**Hand-over: visit to the science centre, exhibitions team**

They want a full-size humanoid robot that walks about the main hall, greets people, waves and hands over small objects. Two robots a year, for them and their sister sites.

**What they expect**
- 1.60 m tall and no more than 55 kg, so that two people can tip it onto a trolley.
- 26 powered body axes and two five-fingered hands, because their show software is written for that.
- 0.5 kg carried in each hand, also at arm's length.
- It balances on one foot on a level floor. Their motion people ask for short peaks of 90 N m at the knee, 100 N m at hip pitch and 40 N m at the elbow.
- One hour's show at an average of 500 W, from a 22.2 V lithium pack that suits their chargers. One attendant changes the pack within ten minutes.
- Visitors stand within reach. A stop button on the robot and a radio stop must cut all motor power within one second, and the robot must not fold up when that happens. A trapped hand must come free without power.
- While it learns to walk it hangs from the hall's hoist by two slings.

**Surroundings**
Indoors, dry and level. People meet it from the front, where it should look armoured. The team likes to see real machinery from the side.

**Money**
Build cost under €70,000 each, bought parts included.

**Our side**
We are a small machine-building shop with two fitters. At this volume there is no money for moulds or dies, and we lay up no laminates.

---

## What one foot has to carry

I size the legs for the mass that I expect, not the one I am asked for. Adding up the links gives head 1.5 kg, torso 16.8, two hips 8.6, two arms 13.4, two thighs 8.8, two shins 10.3 and two feet 4.0: about 63 kg, or 622 N.

On one leg, the trunk, head and arms (31.7 kg) hang 0.1 m from the hip and the free leg (15.9 kg) 0.2 m. That is 62 N m at hip roll; I take 67 to allow for sway. At the ankle I put all the weight on the middle of one edge of the sole. The sole reaches 120 mm forward, 150 back and 68 sideways, so the peaks are 75, 93 and 42 N m.

For an arm held level, I put its whole 6.7 kg at the elbow, 0.24 m out, which errs on the safe side. With 0.5 kg in the palm at 0.585 m, the shoulder needs 15.8 + 2.9 = 18.7 N m.

## Three hip axes through one point

Each leg has six axes, each arm six and the neck two, which makes 26. If roll and pitch lay one under the other, their 90 mm housings would set the axes at least 90 mm apart and take that from a 360 mm thigh. Instead the yaw unit stands above the hip centre, the roll unit behind it and the pitch unit inside the thigh, and all three axes meet.

This needs short, strong drives, so the hips get strain wave gears with frameless motors. Roll and pitch use size 25 at 160:1. With 65% efficiency, roll gives 0.72 x 160 x 0.65 = 75 N m all day, against 67. Pitch gives 47, and 100 at its peak; that takes about 21 A from a driver that allows 27. Weight does not turn the yaw axis, so size 20 at 100:1 is enough. A crossed roller bearing carries each output. A seal plate keeps the gear's grease out of the motor.

## Screws for knees and ankles

The roll unit on the knee axis would be strong enough, but it is 120 mm long over its encoder and the shin plates stand 100 mm apart. It would also add another costly gear. So a 290 W motor inside the thigh turns a 10 x 2.5 ball screw, and a rod levers the shin. At 0.55 N m the screw pushes 0.55 x 2π / 0.0025 x 0.9 = 1,240 N. The lever is 42 mm at both ends of the 88 degree range and 61 mm in the middle. At 27 A the knee gives 94 N m at its weakest.

At the ankle, one motor per axis would leave each to meet its own peak alone. Two screws side by side share the work: moving together they pitch the foot, moving apart they roll it. Each pushes about 1,170 N at 14 A. The pitch lever is 45 mm or more, which makes 105 N m against 93. The roll lever is 20 mm or more with the foot square to the shin, which makes 47 against 42; with toe lift and roll both at their ends about 39 remain. Linear guides take the rods' side load off the nuts.

## Arms that stay up by themselves

A strain wave unit would also do for shoulder and elbow, but six more would strain the €70,000, and each would need a brake. A worm set of 40:1 is cheaper and should hold by itself: its lead angle of 3.4 degrees locks from a friction of 0.057. If greased bronze gives less when shaken, these motors need brakes too. One worm unit serves shoulder pitch, shoulder roll and elbow on both sides. It gives 1 x 40 x 0.5 = 20 N m, against 18.7. The price is weight. Only the upper-arm twist, which must lie in line with the arm, has a strain wave gear, of size 17; it has no brake, so a raised forearm may sink after a stop. It needs a spring-applied brake as well, with a hand release so that a trapped hand still comes free; its size and room have to be worked out.

Neck, forearm twist and wrist use bus servos rated at 0.9 N m; the payload asks 0.49 at the wrist. The other 0.41 would carry 0.42 kg at 0.1 m, more than the hand would weigh in solid PA12. Five finger servos, each 23 mm deep, would fill a palm that is 26 mm thick. They sit in the forearm and pull cords. Elastics open the fingers, and a crossed link in each phalanx but the fingertip bends the next joint.

## Plates, blocks and printed armour

Two robots a year decide the processes. Legs, arms and trunk are built on flat 6061 plates, cut by laser and bored where bearings sit; in the thighs and shins milled blocks stand between them. The shin plates are 10 mm thick because an 8 mm bearing needs a 2 mm shoulder. Most leg blocks are dowelled in holes reamed through both pieces, which saves close positioning on each. The hardest-worked blocks and levers are 7075. The strain wave units' housings are turned from bar. Pins that carry encoder magnets are 303 stainless, which leaves the magnet its field.

Moulded covers would need tools that two sets a year never repay, and laminates are ruled out. All shells are sintered from PA12, so steps and screw posts cost nothing extra. On the legs the armour covers little more than the fronts, which leaves most of the side plates in view and saves weight.

## Stopping among visitors

Cutting the power alone would let the legs fold. Hip roll, hip pitch, knee and both ankle motors have spring-applied brakes. At hip roll, the brake of the pitch unit would hold 0.45 N m x 160 = 72 N m. That is too close to 67: with the usual half in reserve the brake must hold 67 x 1.5 / 160 = 0.63 N m. So the roll unit has one of 0.65 N m, which is 4 mm longer. It brings the end of the unit nearer the other thigh when the toes turn out, so they turn out 65 degrees and not 67.5, which leaves about 5 mm. Either stop first tells the computer to bring the joints to rest; half a second later a contactor cuts the motors and the brakes fall in. Stopped in mid-step it could still topple, so it must walk slowly enough to keep its weight over the feet on the floor; that is to be tested. The lifted sole must also stay level: in the steps drawn so far it tips before the knee has raised it, and a corner dips about 2 mm into the floor. A sprung key switch lifts the five brakes of one leg while slings or the other leg bear the robot. A 5 mm hexagon key winds a worm joint back by 9 degrees a turn.

## Battery, boards and cables

The pack holds 22.2 V x 30 Ah = 666 Wh. It lies in a drawer above the pelvis that slides out backward. The lower back shell is its hatch and carries no wires: four screws free the shell, four the drawer and four the clamps over the pack, and three leads unplug.

Twenty identical driver boards run the leg and main arm motors: twelve behind the chest, two in each thigh and two in each shin. This keeps the knee and ankle motors' leads short and spares simple. Cables run in P-clips. At the knee they follow the joint's axis, so that bending twists them and hardly stretches them.

## Order of building

Each gear unit and screw drive is built on the bench. The hips go together from the yaw unit down, and the thigh and shin plates close round their drives. Side frames with the shoulder units stand on the pelvis, and the legs bolt on below. Panels, battery, neck, shells, head and arms follow. Drivers come out once the front covers are off.

## Check against the brief

- **Height 1.60 m:** met, 1,600 mm from sole pad to crest.
- **55 kg:** missed, at about 63 kg. The six worm units account for much of it: motor, worm and wheel alone weigh almost 0.9 kg in each. No cheap change saves 8 kg, so we ask the buyer whether 63 will do if the hoist lowers it onto the trolley.
- **26 axes and two five-fingered hands:** met.
- **0.5 kg a hand:** met at the wrist. At the shoulder, 18.7 of 20 N m rests on a worm efficiency of 50%, and a worm that locks stays below that. The load needs 47%; with less, the gear motor must be stronger. So the lift at arm's length is to be tested, as is the grip on smooth objects.
- **Knee 90 N m:** 94 by calculation at either end of travel, with the driver at its full 27 A; so thin a margin is to be tested.
- **Hip pitch 100 N m:** met, at about 21 A of the driver's 27.
- **Elbow 40 N m:** to be tested; it needs twice the gear motor's rated torque and puts 40 / 0.03 = 1,330 N on the wheel's teeth. Their strength has to be worked out first.
- **One-foot balance:** the torques suffice towards the middle of each edge of the sole with the shin near upright, but not at its corners, so the controller must keep the weight off them; the balance itself is to be tested.
- **One hour at 500 W from 22.2 V:** met, with 75% of the pack used.
- **Pack change in ten minutes:** to be tested.
- **Power cut within one second:** set to half a second, to be tested together with the hold of the brakes and worms.
- **No folding up after a stop:** missed at the arm twist, which has no brake, so a raised forearm may sink. For the hip pitch, knee and ankle brakes, the load in the deepest step has still to be worked out.
- **Freeing a hand without power:** provided for at the worm joints, to be tested. It isn't shown for a hand gripped by the fingers: unless their dead servos give way, the cords need a release.
- **Hoist:** strength met, as each lug carries 311 N on 112 mm², under 3 MPa. The slings need a spreader bar, which we send with the robot. The lugs stand 72 mm behind the middle, so the robot will lean forward as it hangs; how far is to be tested.
- **Armoured front, open sides:** met at the legs; the arms' covers hide most of their plates, so we ask the buyer whether the legs show enough.
- **€70,000:** not costed; bought parts and our hours must be priced before release. Worm gears, shared pieces and the absence of moulds serve it.

Some weak spots remain. The robot cannot sit or kneel. Thigh and shin plates pass each other bare, 2 mm apart. With tops of 40 mm radius on the shin plates, the edges would shut like scissors over some 20 mm behind the knee. So these tops are rounded to 60 mm about the knee's axis, and through the whole bend their edge only slides along itself. The knee's rod and lever can still be reached from behind and could crush a visitor's finger, so they need a guard. With the head turned far, the jaw nears the shoulder drives, and the controller must limit the tilt. For the full range of hip yaw and roll the other leg has to stand aside.

Not yet in the model that follows:
- **Holding up its release:** the arm twist brakes, the guard behind the knee, the spreader bar, and the slower walk with a level sole.
- **Open with the buyer:** the weight, and the covered arms.

design.py (build123d, millimetres) builds the pieces and their assembly, and ends with product, the parts list, where each made piece names the folder of its shop programs. Its other words: bodies: what moves as one, the first standing still; joins: how the copies of a body hold; joints: a tree, each at 0 in the pose drawn; flexible: thin and springy; loops: pins that close a linkage; couples: gears, screws, belts and cables; cables: drawn only; order: each copy with the way it comes from, and how far; show: about six seconds of the product at work; yearly: how many are made in a year; spec: the ratings, loads, sizes and flows of such a product; drives: what moves each axis; tools: tool points with their payload; balances: it walks, flies, swims or balances; tolerances: datums, sizes and fits that matter, by piece. Part 1 of 6:

FILE: design.py
"""Full-size humanoid robot: 26 body axes and two five-fingered hands. x is the robot's left, -y its front, z up."""
import math
from collections import namedtuple
from functools import cache

from build123d import *


# ---- Skeleton
HEIGHT = 1600
LEG_X = 100
HIP_Z = 810
THIGH = 360
SHIN = 360
ANKLE_Z = HIP_Z - THIGH - SHIN
SHOULDER_X = 210
SHOULDER_Z = 1322
UPPER_ARM = 240
FOREARM = 250
NECK_Z = 1412  # tilt axis
SIDES = {"left": 1, "right": -1}
BOTH = (-1, 1)

Pose = namedtuple("Pose", "roll twist elbow turn bend curls")
POSE = {
    "left": Pose(12, 0, 27, -14, 25, (4, 28, 25, 23, 4)),
    "right": Pose(9, 6, 27, 0, 14, (33, 7, 12, 21, 26)),
}

# ---- Screws and fits. Socket cap screws are class 12.9, the others 10.9; every screw in metal is set with thread locker
PITCH = {2: 0.4, 2.5: 0.45, 3: 0.5, 4: 0.7, 5: 0.8, 6: 1, 8: 1.25}
CLEAR = {2: 2.4, 2.5: 2.9, 3: 3.4, 4: 4.5, 5: 5.5, 6: 6.6}
COUNTERBORE = {2: 4.4, 2.5: 5.5, 3: 6.5, 4: 8, 5: 10}
CAP_HEAD = {2: 3.8, 2.5: 4.5, 3: 5.5, 4: 7, 5: 8.5, 6: 10}  # ISO 4762
KEY = {2: 1.5, 2.5: 2, 3: 2.5, 4: 3, 5: 4, 6: 5}
SMALL_KEY = {2.5: 1.5, 3: 2, 4: 2.5, 5: 3, 6: 4}
SUNK_HEAD = 2.24  # ISO 10642, in diameters
INSERT_D, INSERT_L = 4, 4  # brass insert M3
SLIP = 0.04  # off the shaft, on pilots
BOND = 0.06  # glue gap on a diameter
PIN_PRESS = 0.025  # on a ground pin, in aluminium
NIP = 0.05  # off a seat's depth, so that the flange clamps the bearing
FLAT = 0.5  # on a shaft, under its set screw
LEAD_IN = 0.5
LEAD_D, FLAT_LEAD_T, CORD_D = 2, 0.8, 0.8
CLIP_T, CLIP_W, CLIP_FOOT = 1.2, 9, 7

# ---- Limb armour. Rows: z from the link's joint, half width, half width of the front facet, y of the front, depth of the side facets, y of the rear edge.
# Seams: the left half of each edge between two scales, as (x, z). Steps: how far each scale lies in at its top and at its bottom.
ARMOUR_WALL = 7
ARMOUR_CORNER = 9
LUG_T = 8
Armour = namedtuple("Armour", "rows seams steps")
HIP_ARMOUR = Armour(
    [(12, 50, 30, -66, 12, -50), (-12, 53, 28, -78, 20, -50), (-55, 54, 25, -85, 26, -50), (-95, 52, 23, -83, 25, -50), (-126, 48, 22, -76, 20, -50)],
    [[(0, 10), (42, 10), (60, 2)], [(0, -40), (20, -40), (34, -14), (60, -12)], [(0, -50), (23, -50), (40, -22), (60, -20)],
     [(0, -92), (22, -92), (34, -68), (60, -60)], [(0, -124), (27, -124), (36, -90), (60, -66)]],
    [(0, 0), (4.6, 4.6), (0.4, 0.8), (4.4, 2)])
THIGH_ARMOUR = Armour(
    [(-128, 55, 30, -80, 24, -47), (-200, 54, 27, -81, 26, -47), (-275, 50, 25, -76, 23, -47), (-335, 44, 24, -69, 19, -43), (-392, 40, 24, -61, 16, -36)],
    [[(0, -130), (60, -130)], [(0, -138), (30, -138), (60, -136)], [(0, -204), (25, -204), (46, -170), (60, -168)],
     [(0, -276), (26, -276), (49, -232), (60, -228)], [(0, -390), (29, -390), (38, -300), (60, -262)]],
    [(4, 4), (0, 4.4), (0, 4.8), (0, 1.5)])
SHIN_ARMOUR = Armour(
    [(-44, 46, 30, -58, 10, -40), (-76, 48, 28, -71, 20, -40), (-130, 48, 24, -75, 26, -40), (-200, 47, 22, -69, 22, -40), (-262, 43, 22, -59, 13, -40)],
    [[(0, -46), (60, -46)], [(0, -82), (28, -82), (42, -73), (60, -72)], [(0, -141), (20, -141), (36, -112), (60, -104)],
     [(0, -209), (22, -209), (43, -180), (60, -176)], [(0, -260), (32, -260), (60, -222)]],
    [(1, 4.6), (0, 4.4), (0, 4.6), (0, 2)])
FOOT_ARMOUR = Armour(
    [(62, 37, 20, -62, 12, -38), (32, 44, 25, -77, 19, -38), (0, 50, 30, -96, 22, -38), (-40, 56, 38, -112, 22, -38), (-83, 64, 47, -119, 16, -38)],
    [[(0, 60), (24, 60), (70, 26)], [(0, 38), (16, 38), (30, 46), (70, 14)], [(0, 6), (22, 6), (38, 22), (70, -10)], [(0, -81), (70, -81)]],
    [(0, 4.4), (0, 4.4), (0, 1)])
UPPER_ARM_ARMOUR = Armour(
    [(-62, 48, 31, -49, 15, -0.5), (-78, 51, 31, -54, 18, -0.5), (-110, 52, 30, -55, 18, -0.5), (-140, 51, 30, -54, 18, -0.5), (-160, 49, 31, -51, 16, -0.5)],
    [[(0, -64), (60, -64)], [(0, -72), (60, -72)], [(0, -128), (16, -128), (29, -108), (31, -94), (60, -92)], [(0, -136), (19, -136), (35, -112), (37, -101),
            (60, -99)], [(0, -158), (60, -158)]],
    [(3.5, 3.5), (0, 0), (4.6, 4.6), (1, 1)])
FOREARM_ARMOUR = Armour(
    [(-60, 47, 26, -24, 11, 14), (-96, 49, 21, -44, 24, 14), (-135, 50, 19, -49, 27, 14), (-180, 49, 18, -47, 26, 14), (-230, 47, 18, -41, 22, 14)],
    [[(0, -74), (26, -74), (42, -65), (60, -62)], [(0, -107), (15, -107), (31, -89), (60, -95)], [(0, -162), (15, -162), (33, -142), (60, -150)],
     [(0, -218), (20, -218), (28, -226), (60, -228)]],
    [(1.5, 0), (4.6, 0), (4.6, 0)])
THIGH_NICKS, FOREARM_NICKS, NICK = ((5, 24), -237), ((5, 17), -134), (3, 1.5)  # a pair of creases in the middle scale: x, z; height and depth
HIP_BEVELS, THIGH_BEVELS, SHIN_BEVELS, ARM_BEVELS = (2,), (1, 2, 3), (1, 2, 3), (3,)  # under these seams the next scale's edge slopes
BEVEL = (3.6, 5)  # how deep and how high
SHIN_SHIELD, SHIELD_CREASE = [(0, -133), (13, -133), (25, -118), (27, -93)], (2.5, 1.2)  # a crease round the middle of the second scale: width, depth
DOME_D, DOME_H, DOME_CROWN, DOME_WALL = 98, 25, 34, 2.5
DOME_PCD, DOME_FOOT = 72, 4  # three screws

# ---- Trunk and helmet. Rows: z, half width, y of the front, y of the back, fullness of the section.
TRUNK = [(840, 138, -100, 96, 4.6), (890, 154, -110, 102, 4.4), (965, 163, -121, 108, 4.2), (1060, 167, -128, 112, 4.2), (1150, 167, -130, 114, 4.2),
         (1240, 164, -126, 114, 4.4), (1325, 146, -115, 110, 5)]
TRUNK_WALL, BACK_WALL = 4.5, 3.2  # the front has ribs and creases cut into it
TRUNK_SPLIT = 14  # y of the side seams
TRUNK_TOP, BELLY_BOTTOM, BACK_BOTTOM = 1318, 848, 912
CHEST_SEAM = (1061, 1099)  # z in the middle and at the sides
BACK_SEAM = 1104  # the battery's drawer comes out under it
BELLY_RIBS = [(1007, 138, 18), (944, 126, 15), (892, 115, 3), (846, 109, 0)]  # z and half width of the ribbed panel, and how far each rib's edge sags
RIB_DEPTH, PANEL_CREASE = 2.4, (3, 2.8)  # the crease down each side of it: width, depth
CHEST_LIP = (1307, 2)  # above this z the chest steps back so far
CHEST_FACET = [(108, -116, 1318), (150, -102, 1222), (142, -70, 1318)]
CHEST_SLOT = (58, 5, 1142)  # width, height, z
CHEST_PORT, CHEST_PORT_D = (66, 1302), 8  # on the left, under the collar
ARMHOLE = [(113, 0), (113, 78), (129, 113), (200, 116), (200, 0)]  # x and radius: the room that the roll motor sweeps
COLLAR = [(1318.5, 140, -112, 108, 6), (1339, 136, -110, 106, 6), (1350, 124, -100, 98, 6), (1358, 112, -84, 88, 6)]
COLLAR_WALL = 3
KEY_WAY, KEY_ROOF = 7, (-99, -60)  # for the key to the shoulder pitch worm; it has a roof between these y, and is open above at both ends
SKULL = [(1404, 48, -86, 50, 3.2), (1428, 72, -94, 72, 3.4), (1455, 96, -99, 90, 3.7), (1490, 102, -101, 99, 4), (1530, 100, -101, 101, 4),
         (1562, 96, -97, 95, 3.8), (1586, 88, -80, 78, 3.6)]
SKULL_WALL, SKULL_SPLIT = 3, 12
CHIN_Z, SKULL_RIM, JAW_BACK = 1407, 1453, -22
CREST = [(1546, 84, -105, 98, 4), (1566, 77, -101, 97, 4), (1586, 70, -88, 86, 4), (HEIGHT, 62, -56, 58, 4)]
JAW_FACET = [(34, -87, 1407), (66, -98, 1477), (100, -38, 1468)]
TEMPLES = [(1444, 99, -99, 96, 4), (1490, 103.5, -102, 100, 4), (1530, 101.5, -102, 102, 4), (1564, 97, -98, 96, 3.8)]
TEMPLE_PLATE = [(-40, 1560, 8), (-40, 1474, 20), (-26, 1448, 6), (-6, 1448, 6), (4, 1460, 10), (52, 1468, 14), (52, 1560, 14)]  # y, z
SENSOR_SLOT = (186, 1482, 1513)  # width, bottom, top
EYE_SLOT = [(0, 1538), (13, 1538), (23, 1526), (68, 1526), (82, 1544), (0, 1544)]
JAW_BLEND, CHEEK_BLEND = (3.5, 6), (4, 4)  # the lower edges of the two slots slope: how deep and how high
NOSE_CREASE = [(0, 1517), (12, 1517), (23, 1525)]  # it joins the eyes under the bridge
VISOR_Y, VISOR_T = -88, 2

# ---- Strain wave units. z = 0 is the output face. Cup sets and frameless motors have their catalogue sizes
Wave = namedtuple("Wave", "name od width pcd m length proud pitch_d boss bore boss_pcd boss_n hub shaft roller case reader drive motor brake")
HIP_WAVE = Wave("Hip", 85, 10, 75, 4, 37, 5.2, 63.5, 40, 20, 30, 8, 25, 11, (40, 65, 10), 90, 59, "Hip", (60, 10, 19, 43, 33), True)  # size 25
ROLL_WAVE = HIP_WAVE._replace(drive="Roll", motor=(60, 18, 27, 43, 33))  # the same gear on a longer motor
YAW_WAVE = Wave("Yaw", 70, 7.5, 62, 3, 33.5, 4.7, 50.8, 32, 16, 24, 8, 21, 9, (30, 55, 10), 75, 49, "Yaw", (50, 14, 22, 35, 26), False)  # size 20
ARM_WAVE = Wave("Twist", 60, 6.5, 54, 3, 32.5, 4.6, 43.2, 27.2, 11, 19, 6, 19, 8, (25, 41, 8), 64, 44, "Twist", (40, 8, 15.2, 25.5, 17), False)  # size 17
BRACKET = (2, 12)  # the plate that carries a unit and clamps its output bearing
NOSE = 10  # where the crossed roller bearing begins
ANGLE_RING = (BRACKET[0] + 1, NOSE - 2)  # the output's encoder, on the hub's nose
PILOT = 3
CLAMP_RING_T = 3
CUP_SCREW = {3: 18, 4: 20}  # length, by thread
CASE_SCREWS, SPLINE_SCREWS = 8, 12
DOWEL_IN, SET_SCREW_IN = 7, 1  # how deep a dowel stands in the hub, and a set screw in the rotor shaft
ROTOR_BEARING = (10, 19, 5)  # 6800
IDLER_BEARING = (45, 58, 7)  # 6809, on the motor housing's boss
IDLER_SHOULDER, IDLER_GAP = 48, 0.5  # it bears on the inner ring only, and keeps the outer ring and the thigh plate so far off the end wall
ENCODER_D, ENCODER_PCD, ENCODER_H, ENCODER_LID = 44, 36, 7.5, 1.2
ENCODER_BOARD_D, BOARD_T = 28, 1.6
BRAKE_L, BRAKE_FLANGE, BRAKE_HUB, BRAKE_SHAFT = {"Hip": 12, "Roll": 16}, 6, 16, 9  # between the motor housing and the encoder; length by drive
LEAD_SLOT = (6, 16.5, 0.8)  # width, inner end, and what is left of the end wall: the leads pass under the idler bearing
MAGNET = (6, 2.5)
BUSH, LEAD_BUSH = (5.4, 6.4, 4.5), (3.2, 4.2, 12)  # bore, outside and length of the sleeves round a motor's cable and an encoder's lead
MOTOR_FLANGE, WINDING_ROOM, WINDING_IN = 4, 5.5, 2  # the end winding has this room over the stack, and lies so far inside its rim
PORT_RISE, PORT_TURN = BUSH[1] / 2 + 0.8, 30  # the cable's port leaves the stack's shoulder whole, and lies this far round from the sensors' leads
GREASE_SEAL, LIP_GRIP = (14, 20, 3), 0.4  # a lip ring on the rotor shaft shuts the gear's room off from the motor's
SEAL_WEB, SEAL_BOSS, PLUG_SUNK = (0.5, 1.5), 24, 0.3  # its plate lies over the circular spline's face, the wave generator under it
SEAL_RIM = 0.4  # the plate stands on so narrow a rim, outside the ends of the flexspline's teeth
O_CORD, O_GROOVE = 1, (1.35, 0.75)  # on both faces of the circular spline; width and depth: squeezed by 25%, filled to 78%
# Rated and peak N m, degrees a second at 22.2 V. Motor torque x ratio x 0.65; the peak is the drivers' current limit
HIP_RATING = (47, 100, 135)  # 0.45 N m at 10 A, 3700 rpm, 160:1
ROLL_RATING = (75, 120, 135)  # 0.72 N m at 15 A, 3700 rpm, 160:1; standing on one leg asks 67
YAW_RATING = (27, 55, 200)  # 0.42 N m, 3500 rpm, 100:1
TWIST_RATING = (6.5, 18, 200)  # 0.1 N m, 4600 rpm, 100:1

# ---- Hip: the three axes meet at its centre
YAW_RANGE = (-67.5, 65)  # further out, the end of the roll unit would meet the other thigh
YAW_FACE = 95  # above the hip centre
ROLL_FACE = 59  # behind it
YOKE_T, YOKE_HALF, YOKE_FRONT = 12, 47, -24
GUSSET_T, YAW_LEAD_Y = 6, 42
YAW_MOUNT_SCREWS = [(s * 34, t * 40) for s in BOTH for t in BOTH]
YOKE_SCREWS = (-36, -22, 22, 36)
GUSSET_TOP, GUSSET_REAR = (-8, 30), (42, 68)
CROSS_SCREWS, CROSS_HALF = (-31, -20, 20, 31), 38

# ---- Thigh and shin: two side plates each, with cross blocks between them
THIGH_INSIDE, THIGH_T, THIGH_R, KNEE_R = 40, 8, 46, 30
SHIN_INSIDE, SHIN_T, SHIN_DEPTH, SHIN_TOP_R, ANKLE_R = 50, 10, 48, 60, 32
JOINT_BEARING = (12, 28, 8)  # 6001
PIN_SEAT, PIN_COLLAR, PIN_NOSE = 12, (16, 2), (9, 4.5)
KNEE_PIN_SEAT, KNEE_FLOAT = 20, 0.05  # in the knee's block; the float is that of each collar
MAGNET_SEAT = JOINT_BEARING[2] + PIN_NOSE[1] - MAGNET[1]  # from a pin's collar
BLOCK_DEPTH, BLOCK_SCREW_Y, BLOCK_DOWEL_Y, BLOCK_DOWEL_IN = 28, 17, 8, 6
HEAD_BLOCK, HEAD_FRONT, HEAD_SCREW_Y = (-64, -52), -36, 30
COVER_SCREW_Y, LUG_REAR = -37, -31
HIP_COVER_SCREWS, THIGH_COVER_SCREWS, SHIN_COVER_SCREWS = (-56, -76), (-150, -250), (-92, -200)
CLIP_Y, THIGH_CLIPS, SHIN_CLIP = -25, (-102, -304), -276
KNEE_GUIDE_Y, KNEE_CLIP_X = -11, 16  # a wide clip leads the shin's cables along the knee's axis, where bending only twists them
LEG_GUARD_T, THIGH_GUARD, SHIN_GUARD = 2.5, (54, -84), (SHIN_DEPTH, -105)  # back and lower end: over the couplings and screws, from behind
GUARD_CHEEKS, GUARD_SLOT = [(49, -99), (49, -122), (28, -144)], 22  # on down to the knee's block, on either side of the rod

# ---- Screw drives. z = 0 is the screw's shoulder, with the motor above
ANKLE_DRIVE_X = 22
SCREW_D = 10
NUT_D, NUT_L, NUT_FLANGE, NUT_PCD, NUT_ANGLES = 18, 23, (35, 22, 5), 27, (60, 120, 240, 300)
SCREW_BEARING = (8, 22, 11)
NEEDLE_BEARING_BORE = 6  # shaft diameter, inside the needles
NEEDLE_BEARING_OD = 10  # outside diameter, once pressed in
NEEDLE_BEARING_L = 8  # width
NEEDLE_BEARING_NEEDLE = 1.5  # needle diameter
NEEDLE_BEARING_N = 12  # needles
NEEDLE_BEARING_WALL = 0.5  # cup wall
NEEDLE_SEAT = NEEDLE_BEARING_OD - 0.03  # R7, in aluminium
BEARING_BLOCK, MOTOR_PLATE = (-3, 11), (44, 52)
RETAINER_T, RETAINER_HALF, RETAINER_SCREW = 5, 17, 11.5
RETAINER_NIP = 0.15  # the bearing stands proud of its block, so the retainer clamps the outer ring; its screws are tightened to 1 N m
BLOCK_WINDOW = ((-26, 26), (-18, -4))  # in the thigh's blocks
COUPLING = (19, 19, 41)  # diameter, from, to
Motor = namedtuple("Motor", "name d length tail shaft pilot pcd m")  # tail: diameter and length of the brake and encoder
KNEE_MOTOR = Motor("Knee", 52, 82, (36, 25), 8, 22, 38, 4)
ANKLE_MOTOR = Motor("Ankle", 40, 71, (32, 25), 6, 15, 28, 3)
RAIL, RAIL_PITCH, RAIL_SUNK = (12, 8), 25, 4.2  # miniature guide MGN12, tapped from below
RUNNER_W, RUNNER_TOP, RUNNER_UNDER, RUNNER_SCREW = 27, 13, 3, 10  # heights from the rail's foot
Runner = namedtuple("Runner", "length screw places")  # half the pitch of its screws along the rail; where the runners of one rail stand
LONG_RUNNER, TANDEM = Runner(45.4, 10, (0,)), Runner(34.7, 7.5, (-19, 19))  # one MGN12H; two MGN12C, which take the rod's moment as a pair of forces
CARRIER_H, CARRIER_FOOT, CARRIER_RELIEF = 13, 30, (2, 1)
TANDEM_FOOT, TANDEM_HALF, CARRIER_LIP = 62, 17, 1.5  # the two runners hold by their screws' grip, and lie between lips that catch them if they slip
RUNNER_BED = RUNNER_W + 0.2  # between the lips
KNEE_BUFFER, ANKLE_BUFFER = (12, 24, 12), (12, 22, 25)  # bore, outside, length; the nut meets one 1 or 2 past each end of the joint's range
ROD_END, BALL_W, EAR_T = 30, 18, 6
# z and y of the screw; its lead; how far behind it the rod's pin stands; rod and stud; end block; back of the other blocks; rails' length and y;
# from the screw to the side plate; the carrier's foot; how the nut is turned; runners and buffers
Screw = namedtuple("Screw", "name pieces motor z y lead reach rod stud end back rail rails wall foot turn runner buffer")
KNEE_DRIVE = Screw("Knee", ("Knee screw", "Knee nut", "Knee carrier", "Buffer"), KNEE_MOTOR, -206, 15, 2.5, 23, 79, 40, (-163, -145), 38, 140, (-14, 14),
                   THIGH_INSIDE, 5, 90, LONG_RUNNER, KNEE_BUFFER)
ANKLE_DRIVE = Screw("Ankle", ("Ball screw", "Ball nut", "Nut carrier", "Ankle buffer"), ANKLE_MOTOR, -187, 0, 2, 28, 105, 65, (-153, -143), BLOCK_DEPTH, 138, (0,),
                    SHIN_INSIDE - ANKLE_DRIVE_X, 3, 0, TANDEM, ANKLE_BUFFER)
KNEE_LEVER, HEEL_Y, END_WAIST = (46, -39), 55, 10
CUTTER_R, LONG_CUTTER_R = 3.2, 4.2  # inside corners
# Force on a rod = motor torque x 2 pi / lead x 0.9 in the nut. The screws are kept to 5000 rpm
KNEE_RATING = (50, 90, 200)  # 0.55 N m at 15 A: 1240 N on a lever of 42 at either end of the range; on 61, in the middle, 75 and 135
ANKLE_PITCH_RATING = (45, 100, 180)
ANKLE_ROLL_RATING = (19, 44, 180)

# ---- Foot, from the ankle's centre
SOLE = (68, -120, 150)  # half width, toe, heel
PAD_T, SOLE_T, CELL_ROOM, INSTEP_T = 3, 6, 14, 8
SOLE_TOP = PAD_T + SOLE_T - ANKLE_Z
INSTEP_TOP = SOLE_TOP + CELL_ROOM + INSTEP_T
CELL_D, CELL_H, CELL_BUTTON = 20, 13, (6, 2, 25)  # the button's diameter, height and crown
CELL_ROWS, CELL_X = (-62, 80), 31
CELLS = [(s * CELL_X, y) for s in BOTH for y in CELL_ROWS]
ANVIL = (6, 8)  # a hard set screw stands on each button, and is turned until a feeler shows STOP_GAP over the post
SOLE_POSTS, SOLE_POST, STOP_GAP = [(0, y) for y in CELL_ROWS], (16, 12), 0.15  # they take the shear off the load cells, and an overload
POST_PLAY, POST_SLOT = 0.2, 1
DISC_SPRING, DISCS = (12.2, 25, 0.9), 5  # DIN 2093 B: on each post they hold the instep down on the cells with 840 N, so that heel or toe never lifts it
DISC_FREE, DISC_SQUEEZE = 1.6, 0.5
DISC_H = DISC_FREE - DISC_SQUEEZE
DISC_SEAT, POST_WASHER = (12.1, 26, 0, 1), (5.3, 15, 0, 1)
POST_H = CELL_ROOM + INSTEP_T + DISC_SEAT[3] + DISCS * DISC_H
CROSS_ARM, CROSS_Y = 12, 22
FOOT_LUG_T, FOOT_LUG_R, FOOT_LUG_SCREW = 10, 22, 16
HEEL_T, HEEL_SCREWS = 18, (-28, 0, 28)
FOOT_COVER_SCREWS = [(s * x, y) for s in BOTH for x, y in ((42, -108), (54, -48))]

# ---- Driver boards, two to a tray
DRIVER = (62, 60)
DRIVER_HOLES = (27, 26)
DRIVER_PITCH = 62
Plug = namedtuple("Plug", "x y height")  # a place on a board, the same on both sides of the robot
SUPPLY_LUGS, MOTOR_LUGS = Plug(-25.5, 11, 5), Plug(0, 24.5, 5)  # screw terminals, on which ring lugs lie flat
LUG_PITCH, BRIDGE_PITCH, LUG_HOLE = 11, 12.6, 3.2
TEST_PAD, TEST_HOLE = (20.6, 24.6), 2.8
LUGS = {**{name: (SUPPLY_LUGS.x, SUPPLY_LUGS.y + s * LUG_PITCH / 2) for name, s in (("plus", 1), ("minus", -1))},
        **{phase: (MOTOR_LUGS.x + k * BRIDGE_PITCH, MOTOR_LUGS.y) for k, phase in enumerate("UVW", -1)}}
ANGLE_PLUG, COUNT_PLUG, BUS_IN = (Plug(x, -26.2, 4.3) for x in (-14.6, 0, 14.6))
BUS_OUT, CELL_PLUG, BRAKE_PLUG = Plug(27.2, -16, 4.3), Plug(-27.2, -15.6, 4.3), Plug(27.2, -5, 4.3)
FREE_PLUG, CAN_Y, CAN_H = Plug(27, 16, 6), 1, 13  # brake release; the link capacitors stand in a row at this y, so high
TRAY_T, TRAY_POST, TRAY_SCREW = 3, 5, 22
TRAY_RELIEF = (14, 29, 1)  # beyond this x and y its back is set in so far: in the thigh, the knee's carrier and a runner pass behind one corner

# ---- Worm units, at shoulder pitch, shoulder roll and elbow. z is the joint's axis, the worm lies along x
WORM_MODULE, WORM_TEETH, WORM_PITCH_D = 1.5, 40, 25  # a stock pair
WHEEL_PITCH_D, WORM_LEAD = WORM_MODULE * WORM_TEETH, round(math.pi * WORM_MODULE, 3)
WORM_CENTRES = (WORM_PITCH_D + WHEEL_PITCH_D) / 2
WORM_D, WORM_ROOT, WORM_GROOVE, WORM_HALF, WORM_END = 28, 21.2, 1.15, 14, 35
WORM_BEARING, WHEEL_BEARING = (17, 30, 7), (30, 42, 7)  # 7903, 6806
WHEEL_D, WHEEL_W, WHEEL_SEAT, WHEEL_PCD, BACKLASH = 64, 14, 34, 42, 0.15
WORM_SHIM = (22, 30, 0.5)  # DIN 988, chosen so that the worm has no end play
WORM_CASE_R, WORM_CASE_HALF, WORM_ROOM, WORM_BOX = 41, 21, 66, (-WORM_END - WORM_SHIM[2], 38)
WORM_CAP, WORM_CAP_SCREW = (17, 20, 3), (13, 16)  # half sizes, and thickness
MOTOR_TILT = 27  # from the tang by which the case is held
TANG, TANG_HALF, TANG_SCREWS = 56, 22, [(49.5, s * 12) for s in BOTH]
LID_FLANGE, LID_TOP, LID_PCD, LID_ANGLES = 5, 32, 74, (20, 160, 230, 310)
SHAFT_END, SHAFT_PILOT, SHAFT_PCD = 33, 14, 23
ARM_MOTOR_D, ARM_MOTOR_END, ARM_MOTOR_SCREW = 40, 120, 16
WORM_RELIEF, WORM_BORE, WORM_SET_X = 20, 8, 22
WORM_SOCKET, KEY_HOLE = (5, 8), 8  # a 5 mm hexagon key in the worm's free end winds the joint back without power, 9 degrees a turn
READER_LEAD_Z = 16.5
ARM_RATING = (20, 40, 155)  # 1 N m x 40 x 0.5, 1040 rpm at 22.2 V; the lead angle of 3.4 degrees locks from a friction of 0.057
ROLL_RANGE = (5, 105)  # from hanging straight; at 5 the arm lies beside the chest
PITCH_X, PITCH_MOTOR_RISE = 78, 12  # the shoulder pitch unit's middle, and its motor's slope

# ---- Arm
CLEVIS_FROM, CLEVIS_HALF, ELBOW_CLEVIS = 43, 27, 66
FORK_T = 5
TWIST_FACE = ELBOW_CLEVIS - UPPER_ARM
TWIST_SCREW_X = 24
UPPER_COVER_SCREWS = (-84, -148)
CUFF = (-184, -159)
GUARD_HALF, GUARD_Y, GUARD_TOP = 32, -44.5, 54
TRAY_SCREWS = [(5, -83), (-4, -125), (-4, -166.5), (18, -166.5)]
FOREARM_COVER_SCREWS = [(0, -114), (0, -198)]

# ---- Bus servos (x across, y along the case, z through the horn) and micro servos
SERVO_X, SERVO_Y, SERVO_Z, HORN_Z, HORN_D, HORN_PCD, HORN_PILOT = 14.25, (-11.25, 35.25), 17, 19, 20.5, 16, 8
SERVO_HOLES = [(y, s * 6) for y in (4, 28) for s in BOTH]
CHEEK = (SERVO_X + 0.05, SERVO_X + 4.05)
SERVO_RISE, SERVO_BASE = 40.5, 5  # from one horn to the next axis
SERVO_RATING = (0.9, 4.1, 200)  # 4.1 N m at stall, and a little over a fifth of it all day
MICRO_CASE, MICRO_HALF, MICRO_HOLES = (-16.7, 6.1), 6.1, (-19.2, 8.6)
MICRO_PITCH, MICRO_Y, MICRO_Z = 13, -4, -108
SPLINE, SPLINE_END, SPLINE_PLAY = (21, 4.8, 4.3), 13.8, 0.06  # the micro servo's output: teeth, tip and root
PULLEY_D, PULLEY, PULLEY_RIM, PULLEY_GROOVE = 8, (11.2, 16.2), 12, 2.5
PULLEY_PILOT, CHIP_ROOM = 4.4, 0.6  # drilled before the spline is broached
CORD_BAR, TRAY_RIB = (-131, -119.5), 3
TRAY_FLOOR = (12.4, 15)
SERVO_HUB = ((-16, 16), (TRAY_FLOOR[1], 22), (-94, -80))
SHEATH_Z, SLEEVE_D = -148, 8
SLEEVE = {  # on the forearm, then on the hand; the right loop hangs behind the wrist
    "left": ([(0, 0, -146), (2, 20, -150), (22, 47, -168), (52, 52, -208), (68, 48, -252)], [(62, 22, -34), (36, 6, -52), (7, 0, -53)]),
    "right": ([(0, 0, -146), (2, 20, -150), (14, 54, -164), (28, 80, -204), (34, 80, -254)], [(34, 50, -44), (30, 10, -54), (7, 0, -53)]),
}

# ---- Hand, from the wrist; the left one, whose palm looks to -x
PALM = [(-104, 8, -37, 37, 4), (-82, 11, -37, 37, 3.5), (-52, 13, -32, 32, 3), (-23, 12, -25, 25, 3)]
KNUCKLE_Z, FINGER_Y = -107, (-28.5, -9.5, 9.5, 28.5)
THUMB, THUMB_OPEN = (-21, -20, -36), 84
PHALANGES = (36, 25, 22)
THUMB_LINK = 46
FINGER_W, FINGER_R, FINGER_TONGUE, FINGER_PIN = 13, 6, 5, 2
TONGUE_R, TONGUE_NECK = 3.8, 2.6
# A crossed link inside each phalanx bends the next joint as far as its own. Its pins, as (x, z) from their joints
LINK_ROOT, LINK_TIP, LINK_PIN = (4, -3), (-4, -3), 1.5
LINK_T, LINK_W, LINK_EYE, LINK_SLOT = 1, 2.4, 1.8, 1.6
LINK_ENTRY, LINK_EXITS = -11, {"First phalanx": -23, "Second phalanx": -15.5, "Thumb link": -30}  # beyond these the link's slot is open, for want of a wall
CORD_MOUTH, CORD_KNOT, CORD_HOLE = (-7, 7), (-4, -12), 1.2  # the cord leaves the palm, and is tied to a bar in the first phalanx
SHEATH_SEAT, SHEATH_IN, SHEATH_BOSS = 2.7, 3, 8  # for the ferrule of a steel coil sheath, 2.5 across
ELASTIC, ELASTIC_SPAN = (3.9, 2.3), (-15, 16)  # two strands over each knuckle open the digit
ELASTIC_CORD, ELASTIC_STRETCH = 1.5, 2.25  # round rubber cord, drawn in and knotted at so many times its free length with the digit straight
ELASTIC_D = ELASTIC_CORD / math.sqrt(ELASTIC_STRETCH)  # as it sits
FINGER_PAD, PAD_SEAT = (9, 7, 1.5), 5  # rubber
PAD_TOPS = {"First phalanx": (-17,), "Second phalanx": (-7.6,), "Fingertip": (-8,), "Thumb link": (-17, -28)}
FINGER_ROOT, HEEL_GAP = FINGER_R + 1.2, 0.3  # from a pin to the shoulder of the link on it, and from there to the stop
PALM_PORT = -53
FINGER_RANGE, THUMB_RANGE = 75, 60
FINGER_RATING = (0.15, 0.5, 180)  # 0.59 N m at stall and a third of it all day; pulley radius 4, 0.6 through the sheath, cord arm 5.8 or more
ARM_JOINTS = ("shoulder pitch", "shoulder roll", "arm twist", "elbow", "forearm twist", "wrist")
DIGITS = ("thumb", "index", "middle", "ring", "little")

# ---- Torso frame
PELVIS = (HIP_Z + YAW_FACE + BRACKET[1], 8)  # underside, thickness
FRAME_X, FRAME_T, FRAME_Y, FRAME_TOP = PITCH_X + WORM_CASE_HALF + LID_FLANGE, 8, 80, 1340
PELVIS_SCREWS = (-70, -54, 54, 70)
PANEL_T, PANEL_Y, SIDE_WINDOW = 6, 72, (74, 91)
FRONT_PANEL_SCREWS, REAR_PANEL_SCREWS = (1075, 1160, 1240, 1325), (1160, 1240, 1325)
FRAME_WINDOW = ((-48, 48), (1074, 1256))
LIFTING_LUG, LIFTING_HOLE = (72, 1362, 14), 14  # y, z and radius, on each side frame: two slings from a spreader bar pass beside the helmet
SHELF_Z, SHELF_HALF, SHELF_SCREWS = 1014, 70, (30, 58)
SHELF_RAIL_H, SHELF_RAIL_SCREWS = 10, (-56, 56)
DRAWER_PLAY = 0.2  # on each side, between the frames
BATTERY = (204, 120, 70)
CLAMP_X, CLAMP_T, FOAM_T = 62, 3, 2
WALL_Y, WALL_HALF, WALL_SCREWS = BATTERY[1] / 2 + FOAM_T + PANEL_T / 2, 70, (-CLAMP_X, -22, 22, CLAMP_X)
WALL_H, WALL_PAD, BED_X = BATTERY[2] + 2 * FOAM_T, 30, 92
TRAYS = [(x, z) for z in (1092, 1216) for x in (-66, 0, 66)]
TRAY_MOTORS = [("right hip roll", "right arm twist"), ("left hip yaw", "right hip yaw"), ("left hip roll", "left arm twist"),
               ("right elbow", "right shoulder roll"), ("left shoulder pitch", "right shoulder pitch"), ("left elbow", "left shoulder roll")]
SHELL_SCREWS = {"upper": [(58, 1128), (58, 1200)], "lower": [(58, 950), (58, 1048)]}
HATCH_SCREWS = (956, 1048)  # the lower back is the battery's hatch: it carries no wire, and is screwed to the frames' rear edges
COLLAR_SCREW_X = 51
WAIST_CLIP, SHOULDER_CLIP, DRAWER_CLIP = (62, 985), (-62, 1270), 1073
LOOP_PORT, LOOP_PORT_D = (62, 932), 8  # y and z of the end of a slot, in the left of the lower back
DECK, DECK_HALF = (1352, 1362), 44
DECK_SCREWS = [(s * 20, t * (PANEL_Y + PANEL_T / 2)) for s in BOTH for t in BOTH]

# ---- Electrics. Flanged modules: width, depth, height
COMPUTER, COMPUTER_Z = (130, 110, 38), 1172
CONVERTER, CONVERTERS_Z = (58, 74, 22), 1150
RADIO, IMU, CONTACTOR, MAIN_FUSE = (44, 30, 14), (30, 30, 12), (44, 44, 56), (50, 22, 20)
FLANGE_T = 2.5
POWER_BOARD, POWER_HOLES, POWER_Z, POWER_RISE = (130, 106), (60, 48), 1192, 6
BRANCH_PITCH, HEAVY_PLUG_X = 21, 13
CONTROL_PLUGS = {"main switch": (-33, -1), "reset button": (-46, -1), "contactor coil": (35, -1), "release key": (49, -1),  # x, and the lower or upper edge
                 "left release": (-44, 1), "computer converter": (-24, 1), "run signal": (-8, 1), "stop button": (8, 1), "radio stop": (24, 1), "right release": (44, 1)}
STOP_Z, STOP_HOLE, STOP_PAD = 1282, 22.3, 7
SWITCH_T, SWITCH_Z, SWITCH_HALF, SWITCH_SCREWS = 3, 969, 27, (974, 990)  # the switch panel stays on the frames, under the drawer's way
FAN, FAN_PITCH, FAN_Z, FAN_HOLE = (60, 15), 50, 972, 54
INLETS, INLET_HOLE = {"Charge socket": (49, 982), "Main switch": (76, 982), "Release key": (49, 956), "Reset button": (76, 956)}, 16.2
ISOLATOR_X, ISOLATOR = -60, (34, 30)
WELLS, WELL_WALL = ((-82, -38), (37, 88)), 2  # in the lower back, down to the switches
PACK_SOCKETS, PACK_SOCKET_Z, PACK_SOCKET = {"plus": -38, "minus": -20, "charging": 36}, 1074, (12, 6)  # each of the pack's leads has a plug of its own

# ---- Neck and head
NECK_BEARING = (25, 37, 7)  # 6805
PAN_FACE = DECK[0] + 2
NECK_HUB_D, NECK_SKIRT = 72, 1393
CRADLE_SCREWS = [(s * 29, y) for s in BOTH for y in (-2, 28)]
HEAD_PLATE, HEAD_WALL = (1456, 1460), (-56, -52)
HELMET_SCREWS = {"face": (72, -14), "rear": (72, 36)}
SENSOR_BAR, SENSOR_Z, SENSOR_SCREW_X = (180, 34, 28), (SENSOR_SLOT[1] + SENSOR_SLOT[2]) / 2, 40
LENSES = [(-63, 10), (-15, 11), (10, 13), (62, 3)]  # x, diameter
BEZEL = (4, 0.6)  # round each lens: wider by, deep
CAMERA_X, CAMERA_Z = 44, 1535
SPEAKER_D, SPEAKER_Y = 36, 30

# ---- Materials and finishes
ALU, HARD_ALU = "aluminium 6061-T6", "aluminium 7075-T6"
SHAFT_STEEL = "stainless steel 303"  # not magnetic, so that it leaves the encoder's magnet its field
ANODISED, GREY_ANODISED, BLACK_ANODISED = "aluminium", "dark grey anodised", "black anodised"
ARMOUR_PAINT, DOME_PAINT, CHEST_PAINT, BLACK_PAINT = "#68696c paint", "#85868a paint", "#464645 paint", "#1e2022 paint"


# ======== Helpers

X, Y, Z = Vector(1, 0, 0), Vector(0, 1, 0), Vector(0, 0, 1)
ON = (Align.CENTER, Align.CENTER, Align.MIN)
UNDER = (Align.CENTER, Align.CENTER, Align.MAX)


def polar(radius, angle):
    return radius * math.cos(math.radians(angle)), radius * math.sin(math.radians(angle))


def frame(origin, x, y):
    return Location(Plane(origin, x_dir=x, z_dir=Vector(x).cross(Vector(y))))


def seats(way, *points):
    """Places for holes and their screws: z points out of the work."""
    return [Location(Plane(p, x_dir=Y if abs(Vector(way).X) > 0.99 else X - Vector(way) * Vector(way).X, z_dir=way)) for p in points]


def circle_seats(pcd, count, z, way=Z, start=0):
    return seats(way, *[(*polar(pcd / 2, start + 360 * k / count), z) for k in range(count)])


def lifted(places, by):
    return [p * Pos(0, 0, by) for p in places]


def drill(places, d, depth):
    with Locations(*places):
        Cylinder(d / 2, depth, align=UNDER, mode=Mode.SUBTRACT)


def counterbore(places, m, depth, sunk):
    drill(places, CLEAR[m], depth)
    drill(places, COUNTERBORE[m], sunk)


def countersink(places, m, depth):
    drill(places, CLEAR[m], depth)
    with Locations(*places):
        Cone(m / 2, SUNK_HEAD * m / 2, (SUNK_HEAD - 1) * m / 2, align=UNDER, mode=Mode.SUBTRACT)


def bore(places, d, depth):
    """A seat with a lead-in."""
    drill(places, d, depth)
    with Locations(*places):
        Cone(d / 2, d / 2 + LEAD_IN, LEAD_IN, align=UNDER, mode=Mode.SUBTRACT)


def post(places, d, height):
    with Locations(*places):
        Cylinder(d / 2, height, align=ON)


def block(x, y, z, mode=Mode.ADD):
    """A box between two values on each axis."""
    with Locations((min(x), min(y), min(z))):
        Box(abs(x[1] - x[0]), abs(y[1] - y[0]), abs(z[1] - z[0]), align=(Align.MIN,) * 3, mode=mode)


def outline(points, plane=Plane.XY):
    """A face from corners (u, v) or (u, v, radius)."""
    corners, ends = [Vector(p[0], p[1]) for p in points], []
    for k, p in enumerate(points):
        here = corners[k]
        back, on = (corners[k - 1] - here).normalized(), (corners[(k + 1) % len(points)] - here).normalized()
        cut = p[2] / math.tan(math.radians(back.get_angle(on)) / 2) if len(p) > 2 else 0
        ends.append((here + back * cut, -back, here + on * cut))
    return joined(ends, plane)


def belt(wheels, plane=Plane.XY):
    """The face inside a belt that runs anticlockwise round circles (u, v, radius); a negative radius lies outside."""
    runs = []
    for (u0, v0, r0), (u1, v1, r1) in zip(wheels, wheels[1:] + wheels[:1]):
        turn = math.atan2(v1 - v0, u1 - u0) + math.asin((r0 - r1) / math.hypot(u1 - u0, v1 - v0))
        out = Vector(math.sin(turn), -math.cos(turn))
        runs.append((Vector(u0, v0) + out * r0, Vector(u1, v1) + out * r1))
    return joined([(runs[k - 1][1], runs[k - 1][1] - runs[k - 1][0], runs[k][0]) for k in range(len(runs))], plane)


def joined(ends, plane):
    edges = []
    for (start, way, end), after in zip(ends, ends[1:] + ends[:1]):
        if (end - start).length > 1e-6:
            edges.append(Edge.make_tangent_arc(start, way, end))
        if (after[0] - end).length > 1e-6:
            edges.append(Edge.make_line(end, after[0]))
    return plane * Face(Wire(edges))


def mirrored(half):
    """Corners of the +u half, from the bottom up, with those of the other half."""
    return [*half, *[(-p[0], *p[1:]) for p in reversed(half) if p[0]]]


def oblong(u, v, radius):
    return [(u[0], v[0], radius), (u[1], v[0], radius), (u[1], v[1], radius), (u[0], v[1], radius)]


def slab(face, way, amount, mode=Mode.ADD):
    extrude(face, amount, dir=way, mode=mode)


def turned(points):
    """The half section of a round piece about z, from corners (diameter, z) or (diameter, z, chamfer)."""
    corners, out = [Vector(p[0] / 2, p[1]) for p in points], []
    for k, p in enumerate(points):
        near = (corners[k - 1], corners[(k + 1) % len(points)])
        out += [corners[k] + (q - corners[k]).normalized() * p[2] for q in near] if len(p) > 2 else [corners[k]]
    return outline([(c.X, c.Y) for c in out], Plane.XZ)


def ring(inside, outside, low, high):
    return turned([(inside, low), (outside, low), (outside, high), (inside, high)])


def row_at(rows, z):
    """The row at z, on a smooth curve through the rows."""
    rows = sorted(rows)
    k = max(0, min(sum(r[0] <= z for r in rows) - 1, len(rows) - 2))
    a, b, before, after = rows[k], rows[k + 1], rows[max(k - 1, 0)], rows[min(k + 2, len(rows) - 1)]
    h = b[0] - a[0]
    t = (z - a[0]) / h
    return [(1 + 2 * t) * (1 - t) ** 2 * a[i] + t * t * (3 - 2 * t) * b[i] + h * t * (1 - t) * ((1 - t) * (b[i] - before[i]) / (b[0] - before[0]) - t * (after[i] - a[i]) / (after[0] - a[0])) for i in range(len(a))]


def faceted(rows, top, bottom, inset_top, inset_bottom, past=0, count=4):
    """A length of a limb's outer shape, set in by so much."""
    sections = []
    for k in range(count):
        z, half, facet, front, depth, rear = row_at(rows, top + (bottom - top) * k / (count - 1))
        inset = inset_top + (inset_bottom - inset_top) * k / (count - 1)
        corners = [(half - inset, rear + past), (half - inset, front + depth + 0.4 * inset, ARMOUR_CORNER), (facet - 0.4 * inset, front + inset, ARMOUR_CORNER)]
        sections.append(outline(mirrored(corners), Plane.XY.offset(z)).outer_wire())
    return Solid.make_loft(sections)


def across(seam):
    return [*[(-x, z) for x, z in reversed(seam[1:])], *seam[1:]]


def through_y(points, y0=-200, y1=200):
    return Solid.extrude(outline(points, Plane.XZ.offset(-y0)), Y * (y1 - y0))


def scales(armour):
    """The overlapping scales of a cover, still solid."""
    parts = []
    for upper, lower, step in zip(armour.seams, armour.seams[1:], armour.steps):
        top, bottom = max(z for _, z in upper) + 1, min(z for _, z in lower) - 1
        parts += (faceted(armour.rows, top, bottom, *step) & through_y(across(upper) + across(lower)[::-1])).solids()
    return parts


def hollow(armour):
    return faceted(armour.rows, armour.rows[0][0], armour.rows[-1][0], ARMOUR_WALL, ARMOUR_WALL, past=12, count=7)


def scale_span(armour, scale):
    return max(z for _, z in armour.seams[scale]) + 1, min(z for _, z in armour.seams[scale + 1]) - 1


def bevels(armour, seams):
    """Slopes the ledge under a seam, across the front and the two side facets."""
    depth, height = BEVEL
    for k in seams:
        (x0, z0), (x1, z1) = armour.seams[k][1:3]
        end, corner, spots = min(x1, row_at(armour.rows, z1)[1] - ARMOUR_WALL), round(row_at(armour.rows, z0)[2]), []
        for x in {x0, corner, end}:
            z, half, facet, front, side, _ = row_at(armour.rows, z0 + (z1 - z0) * max(0, x - x0) / (x1 - x0))
            spots.append((x, front + side * max(0, x - facet) / (half - facet), z))
        wedges = [outline([(y + depth, z + 0.2), (y - depth, z + 2), (y - depth, z - 2 * height)], Plane.YZ.offset(x)).outer_wire()
                  for x, y, z in sorted((s * x, y, z) for s in BOTH for x, y, z in spots)]
        add(Solid.make_loft(wedges, ruled=True), mode=Mode.SUBTRACT)


def nicks(armour, scale, span, z):
    """Two short creases across the front facet of one scale."""
    top, bottom = scale_span(armour, scale)
    (above, below), (height, depth) = armour.steps[scale], NICK
    face = row_at(armour.rows, z)[3] + above + (below - above) * (top - z) / (top - bottom)
    for s in BOTH:
        notch = [(face - depth, z + height), (face + depth, z), (face - depth, z - height)]
        slab(outline(notch, Plane.YZ.offset(s * span[0])), s * X, span[1] - span[0], Mode.SUBTRACT)


def oval(z, half, front, back, power):
    """A section that is widest at y = 0: an ellipse at power 2, nearly square at 6."""
    edges = []
    for depth, way in ((front, 1), (back, -1)):
        points = []
        for k in range(15):
            u, v = polar(1, 180 * k / 14)
            reach = (abs(u) ** power + abs(v) ** power) ** (-1 / power)
            points.append(Vector(way * half * u * reach, depth * v * reach, z))
        edges.append(Edge.make_spline(points, [Vector(0, -way, 0), Vector(0, way, 0)], parameters=list(range(15))))
    return Wire(edges)


def lofted(rows, inset=0, past=0, count=9):
    """A smooth body through rows, set in by so much and lengthened by past at each end."""
    low, high = rows[0][0] - past, rows[-1][0] + past
    sections = [row_at(rows, low + (high - low) * k / (count - 1)) for k in range(count)]
    return Solid.make_loft([oval(z, half - inset, front + inset, back - inset, power) for z, half, front, back, power in sections])


def facet_cutters(corners, inset=0):
    """What lies outside the plane through three points, on the left and on the right."""
    cutters = []
    for s in BOTH:
        a, b, c = (Vector(s * x, y, z) for x, y, z in corners)
        out = (b - a).cross(c - a).normalized()
        out = out if out.X * s > 0 else -out
        cutters.append(Plane((a + b + c) / 3 - out * inset, z_dir=out) * Solid.make_box(400, 400, 100, Plane((-200, -200, 0))))
    return cutters


def armholes():
    return [Solid.revolve(outline([(s * x, r) for x, r in ARMHOLE], Plane.XY.offset(SHOULDER_Z)), 360, Axis((0, 0, SHOULDER_Z), X)) for s in BOTH]

def below_arch(half, middle, side):
    """What lies under an arc across the trunk, from its height in the middle and at the sides."""
    ends = (-half, -200, side), (half, -200, side)
    arch = Edge.make_three_point_arc(ends[0], (0, -200, middle), ends[1])
    sides = Wire.make_polygon([ends[1], (half, -200, 800), (-half, -200, 800), ends[0]], close=False)
    return Solid.extrude(Face(Wire([arch, *sides.edges()])), Y * 400)


@cache
def helmet():
    """The whole helmet, hollow, with its face."""
    width, slot_low, slot_high = SENSOR_SLOT
    with BuildPart() as shell:
        add(lofted(SKULL))
        add(facet_cutters(JAW_FACET), mode=Mode.SUBTRACT)
        add(lofted(CREST, count=5))
        with BuildPart(mode=Mode.SUBTRACT):
            add(lofted(SKULL, SKULL_WALL + 1, 2))
            add(facet_cutters(JAW_FACET, SKULL_WALL), mode=Mode.SUBTRACT)
            block((-120, 120), (-120, 120), (SKULL[-1][0] - SKULL_WALL, HEIGHT), Mode.SUBTRACT)
            block((-120, 120), (-120, VISOR_Y + 6), (slot_low - 3, CREST[0][0] + 4), Mode.SUBTRACT)  # a thick mask behind the slots
        slab(outline([(-130, 1380), (130, 1380), (130, SKULL_RIM + 34), (48, SKULL_RIM + 5, 40), (JAW_BACK + 14, SKULL_RIM, 14), (JAW_BACK - 16, CHIN_Z, 10),
                      (-130, CHIN_Z)], Plane.YZ.offset(-120)), X, 240, Mode.SUBTRACT)
        for s in BOTH:
            plate = Solid.extrude(outline(TEMPLE_PLATE, Plane.YZ.offset(s * 80)), s * X * 40) & lofted(TEMPLES, count=5)
            add(plate - lofted(SKULL, SKULL_WALL - 0.5))
        slab(outline(oblong((-width / 2, width / 2), (slot_low, slot_high), 4), Plane.XZ.offset(120)), Y, 70, Mode.SUBTRACT)
        add(through_y(across(EYE_SLOT[:-1]), -120, -60), mode=Mode.SUBTRACT)
        (inner, eye_low), (outer, _) = EYE_SLOT[2:4]
        for span, z, (depth, height) in (((-outer, outer), slot_low, JAW_BLEND), *[((s * inner, s * outer), eye_low, CHEEK_BLEND) for s in BOTH]):
            rows = [(*row_at(SKULL, z + up), depth * (1 + up / height)) for up in (-height - 2, 2)]
            slope = Solid.make_loft([oval(level, half - inset, front + inset, back - inset, power) for level, half, front, back, power, inset in rows])
            add(through_y(oblong(span, (z - height - 1, z + 1), 0.5), -120, -60) - slope, mode=Mode.SUBTRACT)
        crease = across(NOSE_CREASE) + [(x, z + 2) for x, z in across(NOSE_CREASE)[::-1]]
        add(through_y(crease, -120, -60) - lofted(SKULL, 1.5), mode=Mode.SUBTRACT)
    return shell.part
def lugs(armour, inside, rear, spans):
    """Blocks behind a cover that lie against the side plates."""
    room = faceted(armour.rows, armour.rows[0][0], armour.rows[-1][0], ARMOUR_WALL - 1, ARMOUR_WALL - 1, past=30, count=5)
    return [room & Solid.make_box(LUG_T, 100, high - low, Plane((min(s * inside, s * (inside - LUG_T)), rear - 100, low))) for s in BOTH for low, high in spans]


def insert_holes(places):
    drill(places, INSERT_D, INSERT_L)
    drill(places, CLEAR[3], INSERT_L + 3)


Levels = namedtuple("Levels", "bearing cup boss hub spline top stack port wall end tip")


def levels(w):
    """Heights in a strain wave unit, from the output bearing's back to the end of the motor housing, and of the brake on it."""
    cup = NOSE + w.roller[2] + CLAMP_RING_T
    spline = cup + w.length - w.proud - w.width
    top = spline + w.width
    stack = top + 2 + (w.motor[2] - w.motor[1]) / 2
    port, wall = (stack + w.motor[1] + rise for rise in (PORT_RISE, WINDING_ROOM))
    end = wall + 2 * ROTOR_BEARING[2] + 2
    return Levels(NOSE + w.roller[2], cup, cup + round(0.084 * w.pitch_d, 1), spline - w.proud, spline, top, stack, port, wall, end, end + BRAKE_L.get(w.drive, 0))


def gear_room(w):
    """The bore round the flexspline, and that of the O-rings."""
    return round(w.pitch_d + 2.5)


def port_seats(w, radius):
    return [Rot(0, 0, -PORT_TURN) * p for p in seats(Y, (0, radius, levels(w).port))]


def case_seats(w, z, way=Z):
    return circle_seats(w.pcd, CASE_SCREWS, z, way, 180 / CASE_SCREWS)


def spline_seats(w, z):
    return circle_seats(w.pcd, SPLINE_SCREWS, z, Z, 180 / SPLINE_SCREWS)


def dowel_seats(w, z, way, turn=1):
    """Two dowels between the hub's screws take the torque into the link."""
    return circle_seats(w.roller[0] + 5 - 2 * w.m, 2, z, way, turn * 180 / w.boss_n)


def cup_dowel_seats(w, z):
    """Dowels between the flexspline's screws take the torque into the hub. They are slotted spring pins, which give where the holes of cup, rings and hub are a few hundredths apart."""
    return circle_seats(w.boss_pcd, w.boss_n // 2, z, Z, 180 / w.boss_n)


def brake_seats(z):
    return circle_seats(ENCODER_PCD, 3, z, Z, 30)


def lead_slot(low, high):
    width, start, _ = LEAD_SLOT
    slab(outline(oblong((-width / 2, width / 2), (start, 45), width / 2), Plane.XY.offset(low)), Z, high - low, Mode.SUBTRACT)


def wave_set_seats(w, d):
    z = levels(w).hub + w.proud / 2
    return seats(X, (d / 2, 0, z)) + seats(Y, (0, d / 2, z))


def hub_seats(w, z, way=-Z):
    return circle_seats(w.boss_pcd, w.boss_n, z, way)


def bracket_holes(w):
    """In the plate that carries a unit: the nose's passage, the pilot on the bearing, the encoder's seat and the screws."""
    bore(seats(Z, (0, 0, BRACKET[1])), w.roller[1], BRACKET[1] - NOSE)
    drill(seats(Z, (0, 0, BRACKET[1])), w.roller[1] - 6, BRACKET[1])
    drill(seats(-Z, (0, 0, 0)), w.reader, ANGLE_RING[1])
    counterbore(case_seats(w, BRACKET[0], -Z), w.m, BRACKET[1], w.m + 0.5)


def output_holes(w, thickness):
    """In the plate on a unit's output, which lies below z = 0."""
    bore(seats(Z, (0, 0, 0)), w.bore, thickness)
    counterbore(hub_seats(w, -thickness), w.m, thickness, w.m + 0.5)
    bore(dowel_seats(w, 0, Z), w.m, thickness)


def encoder_seats(z):
    return circle_seats(ENCODER_PCD, 2, z)


def middle(span):
    return (span[0] + span[1]) / 2


def flat(points, z, way=Z):
    return seats(way, *[(x, y, z) for x, y in points])


def side_seats(half, spots):
    """Holes (y, z) in both side faces of a cross piece."""
    return [p for s in BOTH for p in seats(s * X, *[(s * half, y, z) for y, z in spots])]


def block_spots(d):
    return [(s * BLOCK_SCREW_Y, d.z + middle(span)) for span in (BEARING_BLOCK, MOTOR_PLATE, d.end) for s in BOTH]


def dowel_spots(d):
    """Two at each end of a cross block; the knee's block is located by its pins."""
    spans = (BEARING_BLOCK, MOTOR_PLATE) if d is KNEE_DRIVE else (BEARING_BLOCK, MOTOR_PLATE, d.end)
    return [(s * BLOCK_DOWEL_Y, d.z + middle(span)) for span in spans for s in BOTH]


def rail_middle(d):
    return middle((BEARING_BLOCK[0], d.end[1]))


def rail_holes(d):
    count = (d.rail - 10) // RAIL_PITCH + 1
    return [(k - (count - 1) / 2) * RAIL_PITCH for k in range(count)]


def rail_spots(d):
    return [(y, d.z + rail_middle(d) + z) for y in d.rails for z in rail_holes(d)]


def runner_seats(runner, x, y=0, z=0):
    return seats(-X, *[(x, y + s * RUNNER_SCREW, z + t * runner.screw) for s in BOTH for t in BOTH])


def foot_seats(d):
    """The screws that hold a carrier on its runners."""
    return [p for y in d.rails for z in d.runner.places for p in runner_seats(d.runner, d.wall - RUNNER_TOP - d.foot, y - d.y, z)]


def relief_ends(d):
    """Of the groove along the knee carrier's foot."""
    return [(d.wall - RUNNER_TOP - d.foot - CARRIER_RELIEF[0] / 2, y - d.y + s * (RUNNER_W / 2 + more)) for s, y, more in ((-1, d.rails[0], 6), (1, d.rails[-1], 1.5))]


def carrier_height(d, y, z):
    """Where the carrier's pin stands when the rod's lower ball is at y, z."""
    return z + math.sqrt(d.rod**2 - (y - d.y - d.reach) ** 2)


def bearing_seat(places, thickness):
    bore(places, JOINT_BEARING[1], JOINT_BEARING[2])
    drill(places, JOINT_BEARING[1] - 4, thickness)


def clevis_holes(x, y, z, way):
    """A screw passes the ear on the side 'way' and the ball, and is tapped into the other ear."""
    seat = seats(way * X, (x + way * (BALL_W / 2 + EAR_T), y, z))
    drill(seat, 6, BALL_W + 2 * EAR_T + 9)
    drill(seat, 6.1, EAR_T)


def nut_seats(z, turn=0):
    return flat([polar(NUT_PCD / 2, a + turn) for a in NUT_ANGLES], z)


def retainer_seats(x, y, z):
    return flat([(x + s * RETAINER_SCREW, y + t * RETAINER_SCREW) for s in BOTH for t in BOTH], z)


def guard_seats(y):
    return seats(Y, *[(0, y, middle(span)) for span in (BEARING_BLOCK, MOTOR_PLATE)])


def driver_seats(z):
    return flat([(s * DRIVER_HOLES[0], t * DRIVER_HOLES[1]) for s in BOTH for t in BOTH], z)


def lid_seats(z):
    return flat([polar(LID_PCD / 2, a) for a in LID_ANGLES], z)


def shaft_seats(z, way=Z):
    return circle_seats(SHAFT_PCD, 6, z, way)


def worm_end_seats(x, way):
    """The screws of the motor (1) or of the cap (-1)."""
    y, z = (ARM_MOTOR_SCREW, ARM_MOTOR_SCREW) if way > 0 else WORM_CAP_SCREW
    return seats(way * X, *[(x, WORM_CENTRES + s * y, t * z) for s in BOTH for t in BOTH])


def both_faces(points, half):
    return flat(points, half) + flat(points, -half, -Z)


def horn_seats(z, way=Z):
    return circle_seats(HORN_PCD, 4, z, way)


def wheel_outline():
    """Involute teeth, with a gap on +x."""
    pitch = WHEEL_PITCH_D / 2
    pressure = math.radians(20)
    base, tip, root = pitch * math.cos(pressure), WHEEL_D / 2, pitch - 1.25 * WORM_MODULE
    involute = lambda a: math.tan(a) - a
    half = lambda r: math.degrees(math.pi / 2 / WORM_TEETH - BACKLASH / 2 / pitch + involute(pressure) - involute(math.acos(min(base / r, 1))))
    edges, step = [], 360 / WORM_TEETH
    for k in range(WORM_TEETH):
        up, down = ([polar(r, (k + 0.5) * step + s * half(r)) for r in (root, pitch, tip)] for s in BOTH)
        edges += [Edge.make_three_point_arc(*up), Edge.make_line(up[2], down[2]), Edge.make_three_point_arc(*down[::-1]),
                  Edge.make_line(down[0], polar(root, (k + 1.5) * step - half(root)))]
    return Face(Wire(edges))


def micro_places():
    return [frame((k * MICRO_PITCH, MICRO_Y, MICRO_Z), -Z, X) for k in range(-2, 3)]


def thumb_place(s):
    return Pos(s * THUMB[0], *THUMB[1:]) * Rot(0, s * THUMB_OPEN, 0)


def knuckle(place):
    """The fork of a finger joint that turns about y. Its heel, at +x, keeps the next link from bending backward."""
    with Locations(place):
        Box(FINGER_R, FINGER_W, FINGER_ROOT - HEEL_GAP, align=(Align.MIN, Align.CENTER, Align.MAX))
        Box(30, FINGER_TONGUE + 0.8, 2 * FINGER_R + 2, mode=Mode.SUBTRACT)
        Cylinder(FINGER_PIN / 2, FINGER_W + 1, rotation=(90, 0, 0), mode=Mode.SUBTRACT)
    drill([place * p for p in seats(Y, (LINK_ROOT[0], FINGER_W / 2, LINK_ROOT[1]))], LINK_PIN, FINGER_W)


def swung(p, angle):
    """A point (x, z) of a phalanx, turned about y."""
    return Rot(0, angle, 0) * Pos(p[0], 0, p[1])


def link_span(length):
    return math.hypot(LINK_ROOT[0] - LINK_TIP[0], length)


def next_bend(length, bend):
    """How far the link inside a phalanx bends the next joint."""
    pin, arm = swung(LINK_ROOT, -bend).position + Z * length, math.hypot(*LINK_TIP)
    opening = math.acos((pin.length**2 + arm**2 - link_span(length) ** 2) / (2 * pin.length * arm))
    return math.degrees(math.atan2(LINK_TIP[1], LINK_TIP[0]) + 2 * math.pi - math.atan2(pin.Z, pin.X) - opening)


def link_place(length, bend):
    """Of the link in its phalanx: x runs from pin to pin."""
    start, end = swung(LINK_ROOT, -bend).position, swung(LINK_TIP, next_bend(length, bend)).position - Z * length
    return Location(Plane(start, x_dir=end - start, z_dir=Y))


def flange_seats(size, z):
    return flat([(s * (size[0] / 2 + 5), 0) for s in BOTH], z)


def on_front_panel(x, z):
    return frame((x, -PANEL_Y - PANEL_T, z), X, Z)
